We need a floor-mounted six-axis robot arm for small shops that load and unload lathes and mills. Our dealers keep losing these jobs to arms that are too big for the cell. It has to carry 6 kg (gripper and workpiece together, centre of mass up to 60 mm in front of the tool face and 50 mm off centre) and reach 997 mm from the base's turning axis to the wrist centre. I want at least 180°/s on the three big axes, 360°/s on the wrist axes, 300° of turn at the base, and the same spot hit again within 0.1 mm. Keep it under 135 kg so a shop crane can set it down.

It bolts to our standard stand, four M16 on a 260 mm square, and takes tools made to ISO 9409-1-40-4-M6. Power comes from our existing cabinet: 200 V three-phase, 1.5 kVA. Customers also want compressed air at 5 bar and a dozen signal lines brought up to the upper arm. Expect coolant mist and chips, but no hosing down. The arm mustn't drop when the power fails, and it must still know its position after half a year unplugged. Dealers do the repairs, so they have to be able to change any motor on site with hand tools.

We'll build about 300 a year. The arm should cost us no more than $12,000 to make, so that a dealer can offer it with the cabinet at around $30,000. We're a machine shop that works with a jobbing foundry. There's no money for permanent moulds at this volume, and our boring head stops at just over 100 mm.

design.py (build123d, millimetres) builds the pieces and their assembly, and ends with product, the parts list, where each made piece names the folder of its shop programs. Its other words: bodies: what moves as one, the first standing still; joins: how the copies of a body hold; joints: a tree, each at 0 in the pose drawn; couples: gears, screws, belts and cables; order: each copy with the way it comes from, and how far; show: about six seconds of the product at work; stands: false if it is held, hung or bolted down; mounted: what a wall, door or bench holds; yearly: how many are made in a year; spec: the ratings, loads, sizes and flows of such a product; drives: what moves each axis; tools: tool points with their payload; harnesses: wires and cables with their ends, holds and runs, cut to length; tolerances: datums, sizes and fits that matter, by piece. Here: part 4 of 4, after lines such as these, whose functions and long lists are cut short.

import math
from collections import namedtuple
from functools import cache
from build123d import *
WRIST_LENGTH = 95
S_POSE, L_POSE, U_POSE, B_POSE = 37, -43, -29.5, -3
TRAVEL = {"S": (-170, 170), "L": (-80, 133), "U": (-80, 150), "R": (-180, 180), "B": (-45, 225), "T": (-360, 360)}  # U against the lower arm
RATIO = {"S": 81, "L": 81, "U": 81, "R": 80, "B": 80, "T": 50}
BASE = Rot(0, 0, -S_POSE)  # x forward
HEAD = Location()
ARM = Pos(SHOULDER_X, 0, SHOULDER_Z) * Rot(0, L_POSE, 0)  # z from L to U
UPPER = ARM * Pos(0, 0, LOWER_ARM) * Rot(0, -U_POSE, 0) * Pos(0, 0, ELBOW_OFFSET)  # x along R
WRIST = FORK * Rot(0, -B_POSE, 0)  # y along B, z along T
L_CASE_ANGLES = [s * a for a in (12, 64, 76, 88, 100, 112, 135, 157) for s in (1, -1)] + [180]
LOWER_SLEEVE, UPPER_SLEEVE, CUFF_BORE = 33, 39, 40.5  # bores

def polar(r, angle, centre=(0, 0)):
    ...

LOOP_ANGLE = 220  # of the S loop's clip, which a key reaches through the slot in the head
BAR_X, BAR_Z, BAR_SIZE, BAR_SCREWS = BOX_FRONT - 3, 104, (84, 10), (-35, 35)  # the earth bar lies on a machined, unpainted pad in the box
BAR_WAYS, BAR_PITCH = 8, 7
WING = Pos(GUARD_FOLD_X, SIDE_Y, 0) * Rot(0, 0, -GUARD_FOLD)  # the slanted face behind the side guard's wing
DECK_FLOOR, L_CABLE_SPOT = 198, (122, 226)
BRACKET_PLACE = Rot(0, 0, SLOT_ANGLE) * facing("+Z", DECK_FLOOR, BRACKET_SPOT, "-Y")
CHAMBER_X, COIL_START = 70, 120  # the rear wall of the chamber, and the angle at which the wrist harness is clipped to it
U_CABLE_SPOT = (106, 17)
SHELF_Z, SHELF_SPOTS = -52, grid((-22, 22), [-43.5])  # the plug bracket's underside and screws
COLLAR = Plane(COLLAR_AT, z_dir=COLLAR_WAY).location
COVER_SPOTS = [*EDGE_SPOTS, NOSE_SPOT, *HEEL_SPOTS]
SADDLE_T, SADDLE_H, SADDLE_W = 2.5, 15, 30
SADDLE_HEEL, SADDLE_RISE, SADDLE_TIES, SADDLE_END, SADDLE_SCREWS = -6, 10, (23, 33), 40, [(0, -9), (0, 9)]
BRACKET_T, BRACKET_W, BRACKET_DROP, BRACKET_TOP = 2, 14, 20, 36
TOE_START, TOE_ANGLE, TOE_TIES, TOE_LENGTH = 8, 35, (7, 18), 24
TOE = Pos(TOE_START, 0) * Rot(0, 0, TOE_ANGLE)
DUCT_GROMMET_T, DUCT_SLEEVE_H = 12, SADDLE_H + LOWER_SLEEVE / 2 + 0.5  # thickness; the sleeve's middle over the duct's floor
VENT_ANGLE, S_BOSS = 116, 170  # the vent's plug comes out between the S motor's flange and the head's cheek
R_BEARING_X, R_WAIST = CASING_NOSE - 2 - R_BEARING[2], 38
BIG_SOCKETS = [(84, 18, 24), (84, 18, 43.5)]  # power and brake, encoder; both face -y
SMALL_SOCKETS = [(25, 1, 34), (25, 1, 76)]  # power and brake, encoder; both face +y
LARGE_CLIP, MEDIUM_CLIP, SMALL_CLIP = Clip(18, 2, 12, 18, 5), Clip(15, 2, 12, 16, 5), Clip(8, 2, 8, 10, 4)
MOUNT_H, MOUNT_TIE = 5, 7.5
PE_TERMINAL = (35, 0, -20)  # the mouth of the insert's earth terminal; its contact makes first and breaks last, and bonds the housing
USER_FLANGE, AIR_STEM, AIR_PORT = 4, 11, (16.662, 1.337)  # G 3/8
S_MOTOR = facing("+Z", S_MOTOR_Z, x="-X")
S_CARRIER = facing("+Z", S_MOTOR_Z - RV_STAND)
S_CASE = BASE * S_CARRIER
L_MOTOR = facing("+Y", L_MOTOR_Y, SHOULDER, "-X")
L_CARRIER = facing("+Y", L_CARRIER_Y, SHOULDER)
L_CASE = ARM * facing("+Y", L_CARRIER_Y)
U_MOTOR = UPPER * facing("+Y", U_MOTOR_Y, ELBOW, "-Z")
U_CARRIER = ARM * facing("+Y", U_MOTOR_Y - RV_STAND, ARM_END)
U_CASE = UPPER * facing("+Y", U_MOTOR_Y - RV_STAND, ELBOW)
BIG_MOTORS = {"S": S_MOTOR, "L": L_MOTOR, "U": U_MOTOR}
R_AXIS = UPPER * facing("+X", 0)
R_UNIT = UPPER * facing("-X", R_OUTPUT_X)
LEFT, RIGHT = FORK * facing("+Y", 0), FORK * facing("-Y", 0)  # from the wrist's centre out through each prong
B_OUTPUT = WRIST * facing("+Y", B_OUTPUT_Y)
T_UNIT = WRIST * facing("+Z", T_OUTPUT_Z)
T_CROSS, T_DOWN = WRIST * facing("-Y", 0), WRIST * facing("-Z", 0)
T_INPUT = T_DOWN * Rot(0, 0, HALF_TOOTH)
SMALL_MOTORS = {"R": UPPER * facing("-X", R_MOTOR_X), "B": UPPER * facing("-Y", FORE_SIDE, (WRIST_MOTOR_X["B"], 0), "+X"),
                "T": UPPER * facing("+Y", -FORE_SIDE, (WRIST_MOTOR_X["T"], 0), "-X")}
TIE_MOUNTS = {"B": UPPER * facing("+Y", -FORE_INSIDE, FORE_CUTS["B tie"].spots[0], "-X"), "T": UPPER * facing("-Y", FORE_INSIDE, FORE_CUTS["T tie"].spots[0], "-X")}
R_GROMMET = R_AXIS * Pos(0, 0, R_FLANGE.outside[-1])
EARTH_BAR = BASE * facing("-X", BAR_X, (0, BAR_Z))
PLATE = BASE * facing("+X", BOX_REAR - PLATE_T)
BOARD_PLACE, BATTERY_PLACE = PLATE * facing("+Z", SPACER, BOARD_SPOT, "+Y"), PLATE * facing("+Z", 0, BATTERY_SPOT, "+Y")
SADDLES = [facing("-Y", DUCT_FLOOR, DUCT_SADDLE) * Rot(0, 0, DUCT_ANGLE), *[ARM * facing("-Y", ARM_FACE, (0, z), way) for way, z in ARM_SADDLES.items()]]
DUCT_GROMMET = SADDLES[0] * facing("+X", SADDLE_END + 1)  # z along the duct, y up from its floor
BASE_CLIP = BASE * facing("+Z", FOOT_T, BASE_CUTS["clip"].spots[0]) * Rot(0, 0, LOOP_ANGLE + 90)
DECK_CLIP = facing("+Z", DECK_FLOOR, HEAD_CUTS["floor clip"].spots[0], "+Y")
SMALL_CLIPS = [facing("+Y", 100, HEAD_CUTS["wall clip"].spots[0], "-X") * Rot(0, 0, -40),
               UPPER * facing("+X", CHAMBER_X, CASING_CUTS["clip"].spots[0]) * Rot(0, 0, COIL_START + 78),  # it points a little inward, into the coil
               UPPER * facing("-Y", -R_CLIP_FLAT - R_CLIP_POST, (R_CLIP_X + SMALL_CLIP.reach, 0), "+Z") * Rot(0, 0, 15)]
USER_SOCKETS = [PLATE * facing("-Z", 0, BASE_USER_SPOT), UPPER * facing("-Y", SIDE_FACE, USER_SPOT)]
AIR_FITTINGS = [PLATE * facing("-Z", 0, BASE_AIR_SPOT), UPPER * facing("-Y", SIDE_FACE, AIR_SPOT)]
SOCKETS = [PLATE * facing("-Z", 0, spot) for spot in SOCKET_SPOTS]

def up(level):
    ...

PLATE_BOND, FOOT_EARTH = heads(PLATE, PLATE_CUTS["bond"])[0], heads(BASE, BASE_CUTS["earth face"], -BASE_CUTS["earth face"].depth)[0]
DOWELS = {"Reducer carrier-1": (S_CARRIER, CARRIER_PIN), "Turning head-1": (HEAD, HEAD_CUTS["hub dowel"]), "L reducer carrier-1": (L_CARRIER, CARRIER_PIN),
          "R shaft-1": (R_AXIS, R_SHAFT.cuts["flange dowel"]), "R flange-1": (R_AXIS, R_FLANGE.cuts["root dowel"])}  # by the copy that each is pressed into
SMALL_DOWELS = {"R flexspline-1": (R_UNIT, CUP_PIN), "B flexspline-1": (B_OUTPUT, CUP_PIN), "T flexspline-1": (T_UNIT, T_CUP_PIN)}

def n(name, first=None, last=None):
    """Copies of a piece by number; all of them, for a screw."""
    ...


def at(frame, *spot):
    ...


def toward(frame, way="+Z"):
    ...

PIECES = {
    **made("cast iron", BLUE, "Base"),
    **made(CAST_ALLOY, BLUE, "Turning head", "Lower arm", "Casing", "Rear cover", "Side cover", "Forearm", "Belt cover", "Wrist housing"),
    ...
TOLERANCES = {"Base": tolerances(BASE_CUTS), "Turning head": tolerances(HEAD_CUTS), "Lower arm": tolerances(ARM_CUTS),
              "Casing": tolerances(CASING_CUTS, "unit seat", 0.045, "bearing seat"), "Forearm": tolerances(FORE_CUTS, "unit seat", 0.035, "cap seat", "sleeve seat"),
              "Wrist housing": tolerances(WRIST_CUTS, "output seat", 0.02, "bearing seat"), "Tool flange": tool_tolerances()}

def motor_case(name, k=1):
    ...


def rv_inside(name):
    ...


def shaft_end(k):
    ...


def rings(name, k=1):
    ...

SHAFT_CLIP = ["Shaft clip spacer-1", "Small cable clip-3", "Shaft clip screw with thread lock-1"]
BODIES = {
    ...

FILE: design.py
    "forearm": ["Forearm-1", "R flange-1", "R shaft-1", "R flexspline-1", "R bearing inner ring-1", *SHAFT_CLIP, "B circular spline-1",
                "B bearing cap-1", "Gear sleeve-1", "Gear shim-1", "B bearing inner ring-1", "B belt-1", "T belt-1", *n("Belt cover", 1, 2), *n("Motor plate", 1, 2),
                *motor_case("Wrist", 2), *motor_case("Wrist", 3), *n("Shaft bearing outer ring", 1, 3), *n("R cup screw"), *n("R flange screw"), *n("Forearm screw"),
                *n("B unit screw"), *n("Sleeve screw", 1, 4), *n("Small motor screw with thread lock"), *n("Motor plate screw with thread lock"),
                *n("Belt cover screw"), *n("Dowel", 4, 5), "Small dowel-1", "Output O-ring-1", "Wrist unit O-ring-1", *n("Shaft seal", 1, 2),
                *n("B grease plug"), *n("B plug washer", 1, 2), "B snap ring-1", *n("Belt cover gasket", 1, 2), "R cable grommet-1", *n("Tie mount", 1, 2),
                *n("Tie mount screw with thread lock")],
    "wrist": ["Wrist housing-1", "B flexspline-1", "B bearing outer ring-1", "Pilot bearing outer ring-1", "Gear sleeve-2", "Gear shim-2", "T circular spline-1",
              "T cap-1", *n("Shaft bearing outer ring", 4, 5), *n("Cup screw"), *n("Sleeve screw", 5, 8), *n("T unit screw"), "Small dowel-2", "Output O-ring-2",
              "Wrist unit O-ring-2", "Shaft seal-3", "B seal-1", *n("Wrist grease plug", 4, 7), "Wrist sealing cap-1"],
    "flange": ["Tool flange-1", "T flexspline-1", *n("Tool flange screw"), "Small dowel-3"],
    "S rotor": ["S motor rotor-1", "Reducer input gear-1", "Input gear screw with thread lock-1", "Sealing washer-1"],
    "L rotor": ["L motor rotor-1", "L reducer input gear-1", "Input gear screw with thread lock-2", "Sealing washer-2"],
    "U rotor": ["U motor rotor-1", "U reducer input gear-1", "Input gear screw with thread lock-3", "Sealing washer-3"],
    "R rotor": ["Wrist motor rotor-1", "R wave generator-1", *shaft_end(6)],
    "B rotor": ["Wrist motor rotor-2", "Pulley-1", *shaft_end(7)],
    "T rotor": ["Wrist motor rotor-3", "Pulley-2", *shaft_end(8)],
    "B input": ["B shaft-1", "B wave generator-1", "Pulley-3", "Pilot bearing inner ring-1", "Shaft bearing inner ring-1", *n("Parallel key", 1, 2), *shaft_end(1)],
    "T cross shaft": ["Mitre shaft-1", "Mitre gear-1", "Bearing spacer-1", "Pulley-4", *n("Shaft bearing inner ring", 2, 3), *n("Parallel key", 3, 4), *shaft_end(2),
                      *shaft_end(4)],
    "T input": ["Mitre shaft-2", "Mitre gear-2", "Bearing spacer-2", "T wave generator-1", *n("Shaft bearing inner ring", 4, 5), *n("Parallel key", 5, 6),
                *shaft_end(3), *shaft_end(5)],
}


def hinge(name, on, moves, frame, way="+Z", pose=0):
    return {"name": name, "type": "hinge", "on": on, "moves": moves, "at": at(frame), "axis": toward(frame, way),
            **({"range": [end - pose for end in TRAVEL[name]]} if name in TRAVEL else {})}


# The T cross shaft lies on the B axis and runs in the forearm's sleeve; its turn is counted against the wrist, where its mitre gear meshes
JOINTS = [
    hinge("S", "base", "turning head", S_CARRIER, pose=S_POSE),
    hinge("L", "turning head", "lower arm", L_CARRIER, pose=L_POSE),
    hinge("U", "lower arm", "casing", U_CARRIER, "-Z", U_POSE),
    hinge("R", "casing", "forearm", R_AXIS * up(R_BEARING_X)),
    hinge("B", "forearm", "wrist", RIGHT, pose=B_POSE),
    hinge("T", "wrist", "flange", T_UNIT, "-Z"),
    *[hinge(name, on, name, frame) for name, on, frame in (
        ("S rotor", "turning head", S_MOTOR), ("L rotor", "turning head", L_MOTOR), ("U rotor", "casing", U_MOTOR), ("R rotor", "casing", SMALL_MOTORS["R"]),
        ("B input", "forearm", LEFT), ("B rotor", "forearm", SMALL_MOTORS["B"]), ("T input", "wrist", T_INPUT), ("T cross shaft", "wrist", T_CROSS),
        ("T rotor", "forearm", SMALL_MOTORS["T"]))],
]


def reducer(follows, drive, ratio, *between):
    return {"follows": follows, "drive": drive, "ratio": ratio, "between": between, "unit": True}


COUPLES = [
    reducer("S rotor", "S", RATIO["S"] - 1, "Reducer input gear-1", "Reducer crankshaft-1"),  # where the motor rides on the carrier, one turn is lost
    reducer("L rotor", "L", 1 - RATIO["L"], "L reducer input gear-1", "L reducer case-1"),  # through the cranks and discs in the standing carrier
    reducer("U rotor", "U", RATIO["U"], "U reducer input gear-1", "U reducer crankshaft-1"),
    reducer("R rotor", "R", RATIO["R"], "R wave generator-1", "R flexspline-1"),
    reducer("B input", "B", RATIO["B"], "B wave generator-1", "B flexspline-1"),
    reducer("T input", "T", -RATIO["T"], "T wave generator-1", "T flexspline-1"),
    {"follows": "B rotor", "drive": "B input", "between": ["Pulley-1", "Pulley-3"], "belt": "B belt-1"},
    {"follows": "T cross shaft", "drive": "T input", "ratio": -1, "between": ["Mitre gear-1", "Mitre gear-2"]},
    {"follows": "T rotor", "drive": "T cross shaft", "between": ["Pulley-2", "Pulley-4"], "belt": "T belt-1"},
]
# Each torque is the lesser of what motor and reducer give, at 80% efficiency in the cycloidal and 65% in the strain wave units.
# Full speed is 2,970 rpm at the big motors and 5,500 rpm at the wrist's. Rated torque lasts up to the motors' rated speed; faster moves are short.
DRIVES = [{"joint": axis, "by": [f"{motor} motor stator-{k}", f"{motor} motor rotor-{k}"], "rated": rated, "peak": peak, "speed": speed, "brake": True,
           **({"with": "B"} if axis == "T" else {})}
          for axis, motor, k, rated, peak, speed in (("S", "S", 1, 412, 1029, 220), ("L", "L", 1, 412, 1029, 220), ("U", "U", 1, 167, 412, 220),
                                                     ("R", "Wrist", 1, 17, 50, 410), ("B", "Wrist", 2, 15, 30, 410), ("T", "Wrist", 3, 7, 23, 610))]
PRESSED = [
    ("Input seal-1", "S motor base-1"), ("Input seal-2", "Turning head-1"), ("Input seal-3", "Casing-1"), ("R seal-1", "R bearing retainer-1"),
    ("R bearing inner ring-1", "R shaft-1"), ("B bearing outer ring-1", "Wrist housing-1"), ("B seal-1", "Wrist housing-1"),
    ("Pilot bearing outer ring-1", "B flexspline-1"), ("B wave generator-1", "B shaft-1"),
    *zip(n("Shaft bearing outer ring", 1, 5), ["B bearing cap-1", "Gear sleeve-1", "Gear sleeve-1", "Gear sleeve-2", "Gear sleeve-2"]),
    *zip(n("Shaft seal", 1, 3), ["B bearing cap-1", "Gear sleeve-1", "Gear sleeve-2"]),
    *zip(n("Dowel", 1, len(DOWELS)), DOWELS), *zip(n("Small dowel", 1, len(SMALL_DOWELS)), SMALL_DOWELS),
    ("L cable grommet-1", "Turning head-1"), ("Duct grommet-1", "Turning head-1"), ("U cable grommet-1", "Casing-1"), ("Collar grommet-1", "Side cover-1"), ("R cable grommet-1", "R flange-1"),
    ("Wrist sealing cap-1", "Wrist housing-1"),
]


# ---------------------------------------------------------------- order of assembly
def put(frame, way, travel, *steps):
    """Steps that all come from one side; each is a copy or a list of copies."""
    return [{"put": [step] if isinstance(step, str) else step, "from": toward(frame, way), "travel": travel} for step in steps]


def group(name, first, *steps):
    return {"group": name, "steps": [{"put": [first] if isinstance(first, str) else first}, *steps]}


def big_motor_group(axis, gear, k):
    return group(f"{axis} motor", [*motor_case(axis), f"{axis} motor rotor-1"],
                 *put(BIG_MOTORS[axis], "-Z", 60, gear, f"Sealing washer-{k}", f"Input gear screw with thread lock-{k}"))


def small_motor_group(axis, k, plate, fixing, way, wheel, *seal):
    frame = SMALL_MOTORS[axis]
    return group(f"{axis} motor", [*motor_case("Wrist", k), f"Wrist motor rotor-{k}"],
                 *put(frame, "-Z", 30, *seal, plate), *put(frame, way, 100, fixing), *put(frame, "-Z", 30, wheel, *shaft_end(5 + k)))


def wave_group(axis, frame, face_ring, *on_output):
    return group(f"{axis} unit", [f"{axis} circular spline-1", f"{axis} flexspline-1"], *put(frame, "+Z", 20, face_ring), *put(frame, "-Z", 30, *on_output))


def sleeve_group(name, k, frame):
    return group(name, f"Gear sleeve-{k}", *put(frame, "-Z", 20, rings("Shaft", 2 * k)),
                 *put(frame, "+Z", 60, f"Bearing spacer-{k}", rings("Shaft", 2 * k + 1), f"Shaft seal-{k + 1}", f"Mitre shaft-{k}"),
                 *put(frame, "+X", 30, n("Parallel key", 2 * k + 1, 2 * k + 2)), *put(frame, "-Z", 30, f"Mitre gear-{k}", *shaft_end(3 + k)))


def tie_mount_steps(k, mount):
    """It comes in by the forearm's root, and is screwed on from outside."""
    path = [[v * far for v in toward(frame, way)] for frame, way, far in ((mount, "+Z", 30), (UPPER, "-Z", 20), (UPPER, "-X", 140))]
    return [{"put": [f"Tie mount-{k}"], "path": path}, *put(mount, "-Z", 30, f"Tie mount screw with thread lock-{k}")]


# The S loop is laid and clipped in the open base, and the harness's free end passes the head's slot as the head comes down.
# The wrist harness is clipped in the empty casing, and is led round and through the R shaft from the side box.
# The main harness is threaded through the side cover as it is laid; the cover is listed where it is screwed on
ORDER = [
    {"put": ["Base-1"]},
    *put(BASE, "-Z", 110, n("Grease plug", 1, 2)),
    *put(BASE, "+Y", 30, "Grease plug-6"),
    *put(BASE, "-X", 120, "Earth bar-1", n("Earth stud washer", 1, 2), n("Earth stud")),
    group("S reducer", ["S reducer case-1", *rv_inside("Reducer")], *put(S_CASE, "-Z", 30, "Reducer O-ring-1"), *put(S_CASE, "+Z", 20, "Carrier O-ring-1", "Dowel-1")),
    {"put": ["Floor liner-1"], "from": [0, 0, 1], "travel": 190, "turn": {"at": [0, 0, 0], "axis": [0, 0, 1], "angle": -94}},  # its gap passes the grease bridge
    *put(BASE, "+Z", 190, "Anchor bolt-1", "Earth screw washer-1", "Earth screw-1", "Wall liner-1", "Gap seal-1", "@S reducer", n("S case screw"), "Large cable clip-1",
         "Large clip screw-1"),
    group("motor base", "S motor base-1", *put(Rot(0, 0, VENT_ANGLE), "+X", 30, "Vent plug-1"), *put(HEAD, "+Z", 40, "Vent plug-2", "Input seal-1")),
    group("head", "Turning head-1", *put(HEAD, "-Z", 60, "Dowel-2", "@motor base", n("Head screw")), *put(HEAD, "+Z", 120, "Stop dog-1"),
          *put(HEAD, "-Z", 60, "S stop buffer-1", "Dog washer-1", "Dog screw-1"),
          *put(HEAD, "-Y", 90, "Cable saddle-1", n("Saddle screw", 1, 2)),
          *put(HEAD, "+Y", 90, "Input seal-2"), *put(HEAD, "+X", 40, "L stop buffer-1", "Vent plug-4"),
          *put(HEAD, "-X", 15, "L stop buffer-2")),
    *put(HEAD, "+Z", 420, "@head", n("Carrier screw", 1, 9)),
    big_motor_group("S", "Reducer input gear-1", 1),
    {"put": ["@S motor"], "path": [[0, 0, 62], [-35, 0, 0], [0, 0, 380]]},
    {"put": ["Loop bracket-1"], "path": [[v * 42 for v in toward(BRACKET_PLACE, (-1, -0.3, 0))], [0, 0, 120]]},
    {"put": n("Motor screw", 1, 4), "path": [[0, 0, 170], [-20, 0, 0], [0, 0, 250]]},
    *put(HEAD, "+Z", 120, n("Loop bracket screw"), "Medium cable clip-1", "Large clip screw-2"),
    group("L reducer", ["L reducer case-1", *rv_inside("L reducer")], *put(L_CASE, "-Z", 30, "Reducer O-ring-2"), *put(L_CASE, "+Z", 20, "Carrier O-ring-2", "Dowel-3")),
    *put(HEAD, "-Y", 160, "@L reducer"),
    big_motor_group("L", "L reducer input gear-1", 2),
    *put(HEAD, "+Y", 220, "Carrier ring-1", n("Carrier screw", 10, 18), "@L motor", n("Motor screw", 5, 8)),
    *put(HEAD, "+X", 40, "L cable grommet-1"),
    *put(HEAD, "+Y", 90, "Small cable clip-1", "Small clip screw-1"),
    *put(HEAD, "-Y", 160, "Lower arm-1", n("L case washer", 1, len(L_CASE_ANGLES)), n("L case screw"), n("Grease plug", 3, 4), n("Cable saddle", 2, 3),
         n("Saddle screw", 3, 6)),
    *put(ARM, "+Z", 20, "Vent plug-3"),
    group("U reducer", ["U reducer case-1", *rv_inside("U reducer")], *put(U_CASE, "+Z", 30, "U reducer O-ring-1"), *put(U_CASE, "-Z", 20, "U carrier O-ring-1")),
    big_motor_group("U", "U reducer input gear-1", 3),
    small_motor_group("R", 1, "R motor adapter-1", n("R motor screw"), "+Z", "R wave generator-1", "R motor O-ring-1"),
    wave_group("R", R_UNIT, "R unit O-ring-1", "Small dowel-1", "Output O-ring-1"),
    group("R shaft", "R shaft-1", *put(UPPER, "+X", 60, rings("R"), "Dowel-4")),
    group("R flange", "R flange-1", *put(UPPER, "+X", 60, "Dowel-5")),  # pressed on the bench, with the flange's back on the anvil
    group("casing", "Casing-1", *put(UPPER, "-X", 160, "@R unit", "Plug bracket-1", n("Plug bracket screw")),
          *put(UPPER, "-X", 40, "Casing clip screw with thread lock-1"),
          *[{"put": [copy], "path": [[v * far for v in toward(UPPER, way)] for way, far in (("+X", 14), ("-Z", 20), ("+X", 140))]}
            for copy in ("Small cable clip-2", "Casing clip nut-1")],
          *put(UPPER, "+X", 160, "@R shaft"),
          *put(UPPER, "-X", 180, n("R cup screw"), "@R motor", n("R unit screw"), n("Wrist grease plug", 1, 2)),
          *put(UPPER, "+X", 160, "R bearing retainer-1", n("Retainer screw"), "R seal-1", "@R flange", n("R flange screw"), "R cable grommet-1"),
          *put(UPPER, "-Y", 100, *SHAFT_CLIP, "Wrist grease plug-3", "@U reducer", n("U case screw"), "U stop buffer-1", "U stop pin-1",
               "U stop screw-1"),
          *put(UPPER, "+Y", 160, "Input seal-3", "@U motor", n("Motor screw", 9, 12)), *put(UPPER, "-Z", 40, "U cable grommet-1", "Grease plug-5")),
    *put(HEAD, "+Y", 200, "@casing"),
    *put(HEAD, "-Y", 90, n("Carrier washer", 1, 6), n("U carrier screw")),
    sleeve_group("cross sleeve", 1, T_CROSS),
    sleeve_group("input sleeve", 2, T_INPUT),
    wave_group("T", T_UNIT, "Wrist unit O-ring-2", "Small dowel-3", "Tool flange-1", n("Tool flange screw")),
    wave_group("B", B_OUTPUT, "Wrist unit O-ring-1", "Small dowel-2", "Output O-ring-2"),
    group("wrist", "Wrist housing-1", *put(WRIST, "+Y", 20, "Wrist sealing cap-1"),
          *put(WRIST, "-Z", 70, "Gear shim-2", "@input sleeve", n("Sleeve screw", 5, 8), "T wave generator-1", *shaft_end(3), "@T unit", "T cap-1", n("T unit screw")),
          *put(WRIST, "-Y", 30, rings("B"), "B seal-1"), *put(WRIST, "+X", 20, n("Wrist grease plug", 4, 5)), *put(WRIST, "-X", 20, n("Wrist grease plug", 6, 7))),
    group("B input", "B bearing cap-1", *put(LEFT, "+Z", 50, rings("Shaft", 1), "B snap ring-1", "Shaft seal-1", "B shaft-1"),
          *put(LEFT, "+X", 50, n("Parallel key", 1, 2)), *put(LEFT, "-Z", 40, "B wave generator-1"), *put(LEFT, "+Z", 30, n("B plug washer", 1, 2), n("B grease plug"))),

    group("forearm", "Forearm-1", *[step for k, mount in enumerate(TIE_MOUNTS.values(), 1) for step in tie_mount_steps(k, mount)],
          *put(UPPER, "+X", 120, "@wrist"), *put(UPPER, "+Y", 110, "@B unit", rings("Pilot")),
          *put(UPPER, "-Y", 110, "Gear shim-1", "@cross sleeve", n("Sleeve screw", 1, 4)),  # the wrist stands on both bearings before the B unit is screwed tight
          *put(UPPER, "+Y", 110, n("Cup screw"), "@B input", n("B unit screw"))),
    *put(UPPER, "+X", 60, "@forearm", n("Forearm screw")),
    small_motor_group("B", 2, "Motor plate-1", n("Small motor screw with thread lock", 1, 2), "-Z", "Pulley-1"),
    small_motor_group("T", 3, "Motor plate-2", n("Small motor screw with thread lock", 3, 4), "-Z", "Pulley-2"),
    *put(UPPER, "+Y", 110, "@B motor", n("Motor plate screw with thread lock", 1, 4), "B belt-1", "Pulley-3", *shaft_end(1)),
    *put(UPPER, "-Y", 110, "@T motor", n("Motor plate screw with thread lock", 5, 8), "T belt-1", "Pulley-4", *shaft_end(2)),
    group("connector plate", "Connector plate-1",
          *put(PLATE, "-Z", 40, "Power socket-1", "Signal socket-1", n("Socket screw"), ["User socket-1", "User socket cap-1"], n("User socket screw", 1, 4),
               "Air fitting-1"),
          *put(PLATE, "+Z", 20, "Air fitting nut-1", "Earth stud washer-3", "Plate earth screw-1")),
    group("battery lid", "Battery lid-1", *put(PLATE, "+Z", 40, n("Board spacer", 1, 4), "Battery board-1", n("Board screw"), "Battery pack-1", n("Battery screw"))),
    group("side cover", "Side cover-1", *put(UPPER, "-Y", 40, ["User socket-2", "User socket cap-2"], n("User socket screw", 5, 8), "Air fitting-2"),
          *put(UPPER, "+Y", 20, "Air fitting nut-2"), *put(UPPER * COLLAR, "-Z", 50, "Collar grommet-1")),
    *put(BASE, "-X", 80, "@connector plate", n("Connector plate screw"), "@battery lid", n("Battery lid screw")),
    *put(SADDLES[0], "+X", 50, "Duct grommet-1"),
    *put(HEAD, "-Y", 80, "Side cover gasket-1", "@side cover", n("Side cover screw"), "Conduit guard-1", n("Conduit guard screw"), "Side guard-1",
         n("Side guard screw", 1, 5), "Side guard bolt-1", "Belt cover gasket-2", "Belt cover-2", n("Belt cover screw")[len(COVER_SPOTS):]),
    *put(WING, "-Y", 40, n("Side guard screw", 6, 7)),
    *put(HEAD, "+Y", 60, "Belt cover gasket-1", "Belt cover-1", n("Belt cover screw", 1, len(COVER_SPOTS))),
    *put(UPPER, "-X", 150, "Rear cover gasket-1", "Rear cover-1", n("Rear cover screw")),
    *put(HEAD, "+Z", 120, "Top cover-1", n("Top cover screw")),
]

# ---------------------------------------------------------------- wiring
# The controller stands in a cabinet of its own (3 x 200 V, 1.5 kVA) with the six servo amplifiers, the brake relays and the stop circuit.
# A stop opens its main contactors and takes the 24 V off the brakes, which then close by their springs.
#   200 V three-phase, one amplifier for each motor: power socket; S 5 A, L 8 A, U 3 A, and R, B and T 0.9 A, each with its earth wire
#   Protective earth: from the power socket's leading PE contact to the earth bar in the base, and from there to each motor and to the connector plate;
#   the site's earth goes to the screw on the foot. All bonds lie on bare metal and are locked by serrated washers
#   24 V, one relay output for each brake: power socket; 0.45 A for S, L and U, 0.25 A for R, B and T
#   5 V, 0.15 A, a serial data pair and the backup pair for each encoder: signal socket; one screened cable each
#   Screens: by their drain wires to each encoder's frame, and through pins 37 to 39 of the signal socket to the amplifiers' frame ground
#   3.6 V backup, 40 uA for each encoder: battery pack, through the battery board; it joins the cables in the signal socket's twin-wire crimps
#   16 user lines of 24 V, 0.5 A, and an air line of 5 bar: from the connector plate to the casing's side cover
PHASES = {"S": ("AWG18", 5), "L": ("AWG16", 8), "U": ("AWG20", 3), "R": ("AWG24", 0.9), "B": ("AWG24", 0.9), "T": ("AWG24", 0.9)}
CORE_COLOURS = ("white", "brown", "green", "yellow", "grey", "pink", "blue", "red")
SADDLE_SLEEVES = (LOWER_SLEEVE, LOWER_SLEEVE, UPPER_SLEEVE)
WRIST_AXES = ("B", "T")
INLINE = {"wrist power": ("Micro-Fit 2x6", (0, 0, SHELF_Z + 6)), "wrist encoder": ("Micro-Fit 2x7", (10, 0, SHELF_Z - 5))}


def plug(on, by, frame, spot, way, row="+X", **more):
    return {"on": on, "by": by, "at": at(frame, *spot), "out": toward(frame, way), "row": toward(frame, row), **more}


def hold(frame, spot, way="+X", **by):
    return {**by, "at": at(frame, *spot), "along": toward(frame, way)}


def clipped(name, size, frames, closed_by):
    return {f"{name.lower()} clip {k}": hold(frame, (0, size.reach, size.bore / 2 + size.wall), by=f"{name} cable clip-{k}", after=last)
            for k, (frame, last) in enumerate(zip(frames, closed_by), 1)}


def run(start, length, end, frame=HEAD, *spots, cover=None):
    return {"via": [start, length, *[at(frame, *spot) for spot in spots], end], **({"cover": cover} if cover else {})}


def motor_wires(axis, start, end, earth=None):
    """start and end: a plug, and the number of its pins that come before this motor's. earth: the terminal from which the earth wire starts instead."""
    size, amps = PHASES[axis]
    brake = 0.45 if axis in BIG_MOTORS else 0.25
    power = [("U", size, "red", amps), ("V", size, "white", amps), ("W", size, "blue", amps), ("PE", size, "green-yellow", 0), ("BK+", "AWG24", "black", brake),
             ("BK-", "AWG24", "grey", brake)]
    wires = [[net if net == "PE" else f"{axis}_{net}", *[f"{name}.{before + pin}" for name, before in (start, end)], f"{gauge} PTFE flex {colour}", load]
             for pin, (net, gauge, colour, load) in enumerate(power, 1)]
    return [[net, earth if earth and net == "PE" else first, *rest] for net, first, *rest in wires]


def bar_ways(first, count):
    """So many neighbouring terminals of the earth bar."""
    side = BAR_SIZE[1]
    return plug("Earth bar-1", "ferrule", EARTH_BAR, ((first + (count - BAR_WAYS) / 2) * BAR_PITCH, side / 2, side / 2), "+Y", pitch=BAR_PITCH)


def backup_wires(k, axis):
    return [[net, f"backup.{2 * k + pin}", f"signal.{6 * k + 4 + pin}", f"AWG26 PTFE {colour}", 0.001]
            for pin, (net, colour) in enumerate(((f"{axis}_BAT", "orange"), ("GND", "black")), 1)]


def encoder_cable(axis, start, end, screen_pin):
    nets = ((f"{axis}_5V", 0.15), (f"{axis}_0V", 0.15), (f"{axis}_D+", 0.02), (f"{axis}_D-", 0.02), (f"{axis}_BAT", 0.001), ("GND", 0.001))
    cores = [[net, str(start[1] + pin), str(end[1] + pin), CORE_COLOURS[pin - 1], amps] for pin, (net, amps) in enumerate(nets, 1)]
    return {"kind": "6x0.14 screened twisted-pair robot cable with drain wire", "d": 4.2, "from": start[0], "to": end[0],
            "cores": [*cores, ["FG", str(screen_pin), str(end[1] + 7), "black", 0]]}


def user_wires():
    """Single fine-stranded wires like the motors', which bear the bends of the S loop and of the sleeves."""
    return [[f"USER{pin}", f"user 1.{pin}", f"user 2.{pin}", f"AWG24 PTFE flex {colour}", 0.5] for pin, colour in enumerate(2 * CORE_COLOURS, 1)]


def main_end(axis, what):
    """Where the main harness ends for that axis: at its motor, or at the plug pairs in the casing."""
    return (f"wrist {what}", {"power": 6, "encoder": 7}[what] * WRIST_AXES.index(axis)) if axis in WRIST_AXES else (f"{axis} {what}", 0)


def small_motor_plugs(axis):
    k = list(SMALL_MOTORS).index(axis) + 1
    return {f"{axis} {what}": plug(f"Wrist motor {part}-{k}", by, SMALL_MOTORS[axis], spot, "+Y", "+Z")
            for what, part, by, spot in zip(("power", "encoder"), ("stator", "encoder"), ("Micro-Fit 2x3", "JST GH 7"), SMALL_SOCKETS)}


def inline_plugs(way, other):
    return {name: plug("Plug bracket-1", by, UPPER, spot, way, "+Y", mates=f"{other}.{name}", after="Forearm screw-6") for name, (by, spot) in INLINE.items()}


ENDS = {
    "power": plug("Connector plate-1", "heavy-duty 40", SOCKETS[0], (0, 0, -12), "-Z", drawn="Power socket-1", amps=10, keyed="coding pins"),
    "signal": plug("Connector plate-1", "heavy-duty 40", SOCKETS[1], (0, 0, -12), "-Z", drawn="Signal socket-1", amps=10, keyed="coding pins"),
    "earth": bar_ways(2, len(TRAVEL)),
    "backup": {"board": "Battery board-1", "ref": "J3"},
    **{f"user {k}": plug(on, "M23 17", USER_SOCKETS[k - 1], (0, 0, -8), "-Z", drawn=f"User socket-{k}", fitted_in_place=k == 2)
       for k, on in ((1, "Connector plate-1"), (2, "Side cover-1"))},
    **{f"air {k}": plug(f"Air fitting-{k}", "fitting", AIR_FITTINGS[k - 1], (0, 0, -AIR_STEM), "-Z") for k in (1, 2)},
    **{f"{axis} {what}": plug(f"{axis} motor stator-1", by, frame, spot, "-Y", fitted_in_place=axis != "S")  # the contacts pass the grommets first
       for axis, frame in BIG_MOTORS.items() for what, by, spot in zip(("power", "encoder"), ("M17 7", "M12 8"), BIG_SOCKETS)},
    **small_motor_plugs("R"), **inline_plugs("+X", "Wrist harness"),
}
SMALL_HOLDS = clipped("Small", SMALL_CLIP, SMALL_CLIPS, ["Small clip screw-1", "Casing clip nut-1", SHAFT_CLIP[-1]])
HOLDS = {
    **clipped("Large", LARGE_CLIP, [BASE_CLIP], ["Large clip screw-1"]), **clipped("Medium", MEDIUM_CLIP, [DECK_CLIP], ["Large clip screw-2"]),
    "small clip 1": SMALL_HOLDS["small clip 1"],
    **{f"loop tie {which}": hold(BRACKET_PLACE * TOE, (x, 0, -BRACKET_DROP - BRACKET_T - 10), "-X", tie="Loop bracket-1", after="Loop bracket-1")
       for which, x in zip("ab", TOE_TIES)},
    **{f"tie {k}{which}": hold(SADDLES[k - 1], (x, 0, SADDLE_H + bore / 2 + 0.5), tie=f"Cable saddle-{k}", after="U carrier screw-6")
       for k, bore in enumerate(SADDLE_SLEEVES, 1) for which, x in zip("ab", SADDLE_TIES)},
    "collar": hold(UPPER * COLLAR, (0, 0, 4), "+Z", by="Collar grommet-1", after="@side cover"),  # the sleeve ends in the cuff
    "collar grommet": hold(UPPER * COLLAR, (0, 0, 13), "+Z", by="Collar grommet-1", after="@side cover"),
    "L grommet": hold(HEAD, (-66, *L_CABLE_SPOT), by="L cable grommet-1", after="L cable grommet-1"),
    "duct grommet": hold(DUCT_GROMMET, (0, DUCT_SLEEVE_H, DUCT_GROMMET_T / 2), "+Z", by="Duct grommet-1", after="Duct grommet-1"),
    "U grommet": hold(UPPER, (*U_CABLE_SPOT, -110), "-Z", by="U cable grommet-1", after="U carrier screw-6"),
    "box": hold(BASE, (-160, 15, 52)),
    "deck": hold(HEAD, (-122, 48, 216), (0, 1, 0.35)),
    "L fork": hold(HEAD, (60, 70, 345), (0.1, -0.55, 0.83)),
    "casing": hold(UPPER * COLLAR, (0, 0, 28), "+Z"),
    "U fork": hold(UPPER, (126, -18, -68), (-0.7, 0.5, -0.5)),  # in the neck, under the wrist harness's coil
    "R fork": hold(UPPER, (68, 6, -59), "-X"),
}
S_LOOP = [(*polar(120, LOOP_ANGLE + a), z) for a, z in ((37, 28.5), (73, 28.5), (110, 28.5), (133, 49), (143, 97), (133, 146), (110, 166), (79, 166), (48, 166))]
# The wrist harness is coiled round the R shaft like a clock's spring, and opens and closes as the shaft turns.
R_LOOP = [(CHAMBER_X + 4 + 4.85 * k, *polar(35.4, COIL_START - 47 * k)) for k in range(1, 14)]
AIR_LOOP = [(-195, 45, 30), (-190, 75, 60), (-205, 50, 92), (-208, 22, 70)]  # the hose's slack lies in one turn behind the connector plate
TIE_PITCH = SADDLE_TIES[1] - SADDLE_TIES[0]
RUNS = [
    run("earth", 60, "box", BASE, (-172, 9, 68), cover="sleeve"),
    run("power", 145, "box", cover="sleeve"), run("signal", 150, "box"), run("backup", 150, "box", cover="sleeve"),
    run("user 1", 137, "box", cover="sleeve"), run("air 1", 215, "box", BASE, *AIR_LOOP),
    run("box", 135, "large clip 1", BASE, (-122, 0, 42), (-108, -36, 32), cover="sleeve"),
    run("large clip 1", 640, "loop tie b", BASE, *S_LOOP, cover="sleeve"),
    run("loop tie b", TOE_TIES[1] - TOE_TIES[0], "loop tie a", cover="sleeve"),
    run("loop tie a", 97, "deck", HEAD, (-122, 12, 186), cover="sleeve"),
    run("deck", 90, "S power", HEAD, (-104, 74, 226), cover="sleeve"), run("deck", 112, "S encoder", HEAD, (-108, 72, 234), (-88, 55, 246)),
    run("deck", 115, "L grommet", HEAD, (-112, 104, 226), cover="sleeve"),
    run("L grommet", 85, "small clip 1", cover="sleeve"), run("small clip 1", 125, "L fork", HEAD, (42, 102, 298), cover="sleeve"),
    run("L fork", 90, "L power", cover="sleeve"), run("L fork", 95, "L encoder", cover="sleeve"),
    run("deck", 160, "medium clip 1", HEAD, (-148, 76, 222), (-180, 45, 214), cover="sleeve"),
    run("medium clip 1", 284, "tie 1a", HEAD, (-160, -85, 222), (-116, -118, 231), (-30, -140, 226), cover="sleeve"),
    *[run(f"tie {k}a", TIE_PITCH, f"tie {k}b", cover=f"sleeve {bore}") for k, bore in enumerate(SADDLE_SLEEVES, 1)],
    run("tie 1b", 14, "duct grommet", cover=f"sleeve {LOWER_SLEEVE}"),
    run("duct grommet", 290, "tie 2b", HEAD, (84, -150, 337), (116, -160, 380), (130, -160, 428), (120, -148, 476), cover=f"sleeve {LOWER_SLEEVE}"),
    run("tie 2a", 60.5, "tie 3a", cover=f"sleeve {LOWER_SLEEVE}"),
    run("tie 3b", 366, "collar", HEAD, (-13, -140, 604), (-66, -140, 645), (-73, -140, 702), (-48, -140, 753), (-12, -130, 796), cover=f"sleeve {UPPER_SLEEVE}"),
    run("collar", 9, "collar grommet"), run("collar grommet", 15, "casing"),
    run("casing", 95, "user 2", UPPER, (128, -54, 12), (108, -60, 30), cover="sleeve"), run("casing", 78, "air 2", UPPER, (142, -56, 8), (142, -66, 30)),
    run("casing", 100, "U fork", UPPER, (141, -55, -20), (142, -37, -44), cover="sleeve"), run("U fork", 64, "U grommet", cover="sleeve"),
    run("U grommet", 162, "U power", UPPER, (102, 20, -180), (80, 25, -222), cover="sleeve"),
    run("U grommet", 196, "U encoder", UPPER, (114, 28, -186), (88, 42, -230), cover="sleeve"),
    run("U fork", 70, "R fork", cover="sleeve"),
    run("R fork", 110, "R power", UPPER, (40, 16, -58), (6, 24, -45)), run("R fork", 142, "R encoder", UPPER, (40, 16, -61), (-21, 22, -55)),
    run("R fork", 72, "wrist power", UPPER, (45, 15, -56), (30, 13, -46)), run("R fork", 51, "wrist encoder"),
]
WRIST_RUNS = [
    run("wrist power", 105, "plug tie", UPPER, (-24, -8, -46), (-10, -20, -50), (20, -18, -57)),
    run("wrist encoder", 186, "plug tie", UPPER, (-28, 0, -58), (-46, -12, -42), (-24, -26, -28), (15, -20, -50)),
    run("plug tie", 156, "small clip 2", UPPER, (70, -16, -58), (83, -36, -40), (79, -48, -10), (76, -38, 18), cover="sleeve"),
    run("small clip 2", 414, "small clip 3", UPPER, *R_LOOP, cover="sleeve"),
    run("small clip 3", 226, "R grommet", UPPER, (143, -16, 25), (141, 14, 27), (134, 29, 9), (142, 12, 0), (165, 0, 0), cover="sleeve"),
    run("R grommet", 10, "wrist fork", cover="sleeve"),
    run("wrist fork", 81, "B tie", cover="sleeve"), run("B tie", 41, "B encoder"), run("B tie", 70, "B power", UPPER, (316, -12, 30), cover="sleeve"),
    run("wrist fork", 116, "T tie", UPPER, (280, 16, 27), cover="sleeve"), run("T tie", 41, "T encoder"), run("T tie", 70, "T power", UPPER, (351, 12, 30), cover="sleeve"),
]
HARNESSES = [
    {"name": "Main harness", "after": "Large clip screw-1", "ends": ENDS, "holds": HOLDS, "runs": RUNS,
     "wires": [wire for k, axis in enumerate(TRAVEL) for wire in motor_wires(axis, ("power", 6 * k), main_end(axis, "power"), f"earth.{k + 1}") + backup_wires(k, axis)]
              + user_wires(),
     "cables": [*[encoder_cable(axis, ("signal", 6 * k), main_end(axis, "encoder"), 37 + k // 2) for k, axis in enumerate(TRAVEL)],
                {"kind": "PU hose 6x4", "d": 6, "from": "air 1", "to": "air 2"}]},
    {"name": "Wrist harness", "after": "Casing clip nut-1", "runs": WRIST_RUNS,
     "ends": {**inline_plugs("-X", "Main harness"), **small_motor_plugs("B"), **small_motor_plugs("T")},
     "holds": {"plug tie": hold(UPPER, (46, -13, SHELF_Z - 5), tie="Plug bracket-1"), **{name: SMALL_HOLDS[name] for name in ("small clip 2", "small clip 3")},
               "R grommet": hold(R_GROMMET, (0, 0, -4.5), "+Z", by="R cable grommet-1", after="R cable grommet-1"), "wrist fork": hold(R_GROMMET, (0, 0, 5.5), "+Z"),
               **{f"{axis} tie": hold(mount, (MOUNT_TIE, 0, MOUNT_H + 3.4), "-X", tie=f"Tie mount-{k}", after="Forearm screw-6")
                  for k, (axis, mount) in enumerate(TIE_MOUNTS.items(), 1)}},
     "wires": [wire for axis in WRIST_AXES for wire in motor_wires(axis, main_end(axis, "power"), (f"{axis} power", 0))],
     "cables": [encoder_cable(axis, main_end(axis, "encoder"), (f"{axis} encoder", 0), 7 * k) for k, axis in enumerate(WRIST_AXES, 1)]},
    {"name": "Earth leads", "after": "Earth stud-2",
     "ends": {"bar": bar_ways(0, 2), "socket": plug("Power socket-1", "ferrule", SOCKETS[0], PE_TERMINAL, "-Z"),
              "plate": plug("Plate earth screw-1", "ring M5", PLATE_BOND, (0, 0, 0), "-X", "+Z")},
     "runs": [run("bar", 135, "socket", BASE, (-165, -45, 55), (-195, -45, 32)), run("bar", 140, "plate", BASE, (-172, -22, 62), (-215, -30, 64))],
     "wires": [["PE", "socket.1", "bar.1", "AWG14 flex green-yellow"], ["PE", "bar.2", "plate.1", "AWG14 flex green-yellow"]]},
    {"name": "Battery lead", "after": "Battery screw-2",
     "ends": {"pack": plug("Battery pack-1", "lead", BATTERY_PLACE, (-18, 0, 18), "+Z"), "board": {"board": "Battery board-1", "ref": "J1"}},
     "runs": [run("pack", 60, "board", cover="twisted")],
     "wires": [["BAT1", "pack.1", "board.1", "AWG26 red", 0.001], ["GND", "pack.2", "board.2", "AWG26 black", 0.001]]},
]

product = {
    "name": "Six-axis industrial robot arm, 6 kg, 997 mm reach",
    "yearly": 300,
    "pieces": PIECES,
    "bodies": BODIES,
    "joins": [[a, b, "press"] for a, b in PRESSED] + [[name, "Base-1", "glue"] for name in ("Floor liner-1", "Wall liner-1", "Gap seal-1")],
    "joints": JOINTS,
    "couples": COUPLES,
    "drives": DRIVES,
    "tools": [{"on": "Tool flange-1", "at": at(WRIST, 0, 0, -WRIST_LENGTH), "payload_kg": 6}],
    "harnesses": HARNESSES,
    "order": ORDER,
    "tolerances": TOLERANCES,
    "stands": False,
    "mounted": ["Base-1", "Anchor bolt-1"],
    "spec": {"grams": 120000, "watts": 1500, "volts": 200, "mates": [["Tool flange-1", "PCD 40"], ["Base-1", "holes 260"]]},  # mass and power are estimates
    "show": [
        {"move": {"S": -30, "L": 78, "U": 42, "B": 25, "T": 90}, "seconds": 1.4},
        {"move": {"L": 35, "U": 35, "B": 5}, "seconds": 0.8},
        {"move": {"S": -125, "L": 25, "U": 40, "R": 180, "B": 93, "T": -270}, "seconds": 1.6},
        {"move": {"L": 80, "U": 66}, "seconds": 0.8},
        {"move": {"S": 0, "L": 0, "U": 0, "R": 0, "B": 0, "T": 0}, "seconds": 1.6},
    ],
}
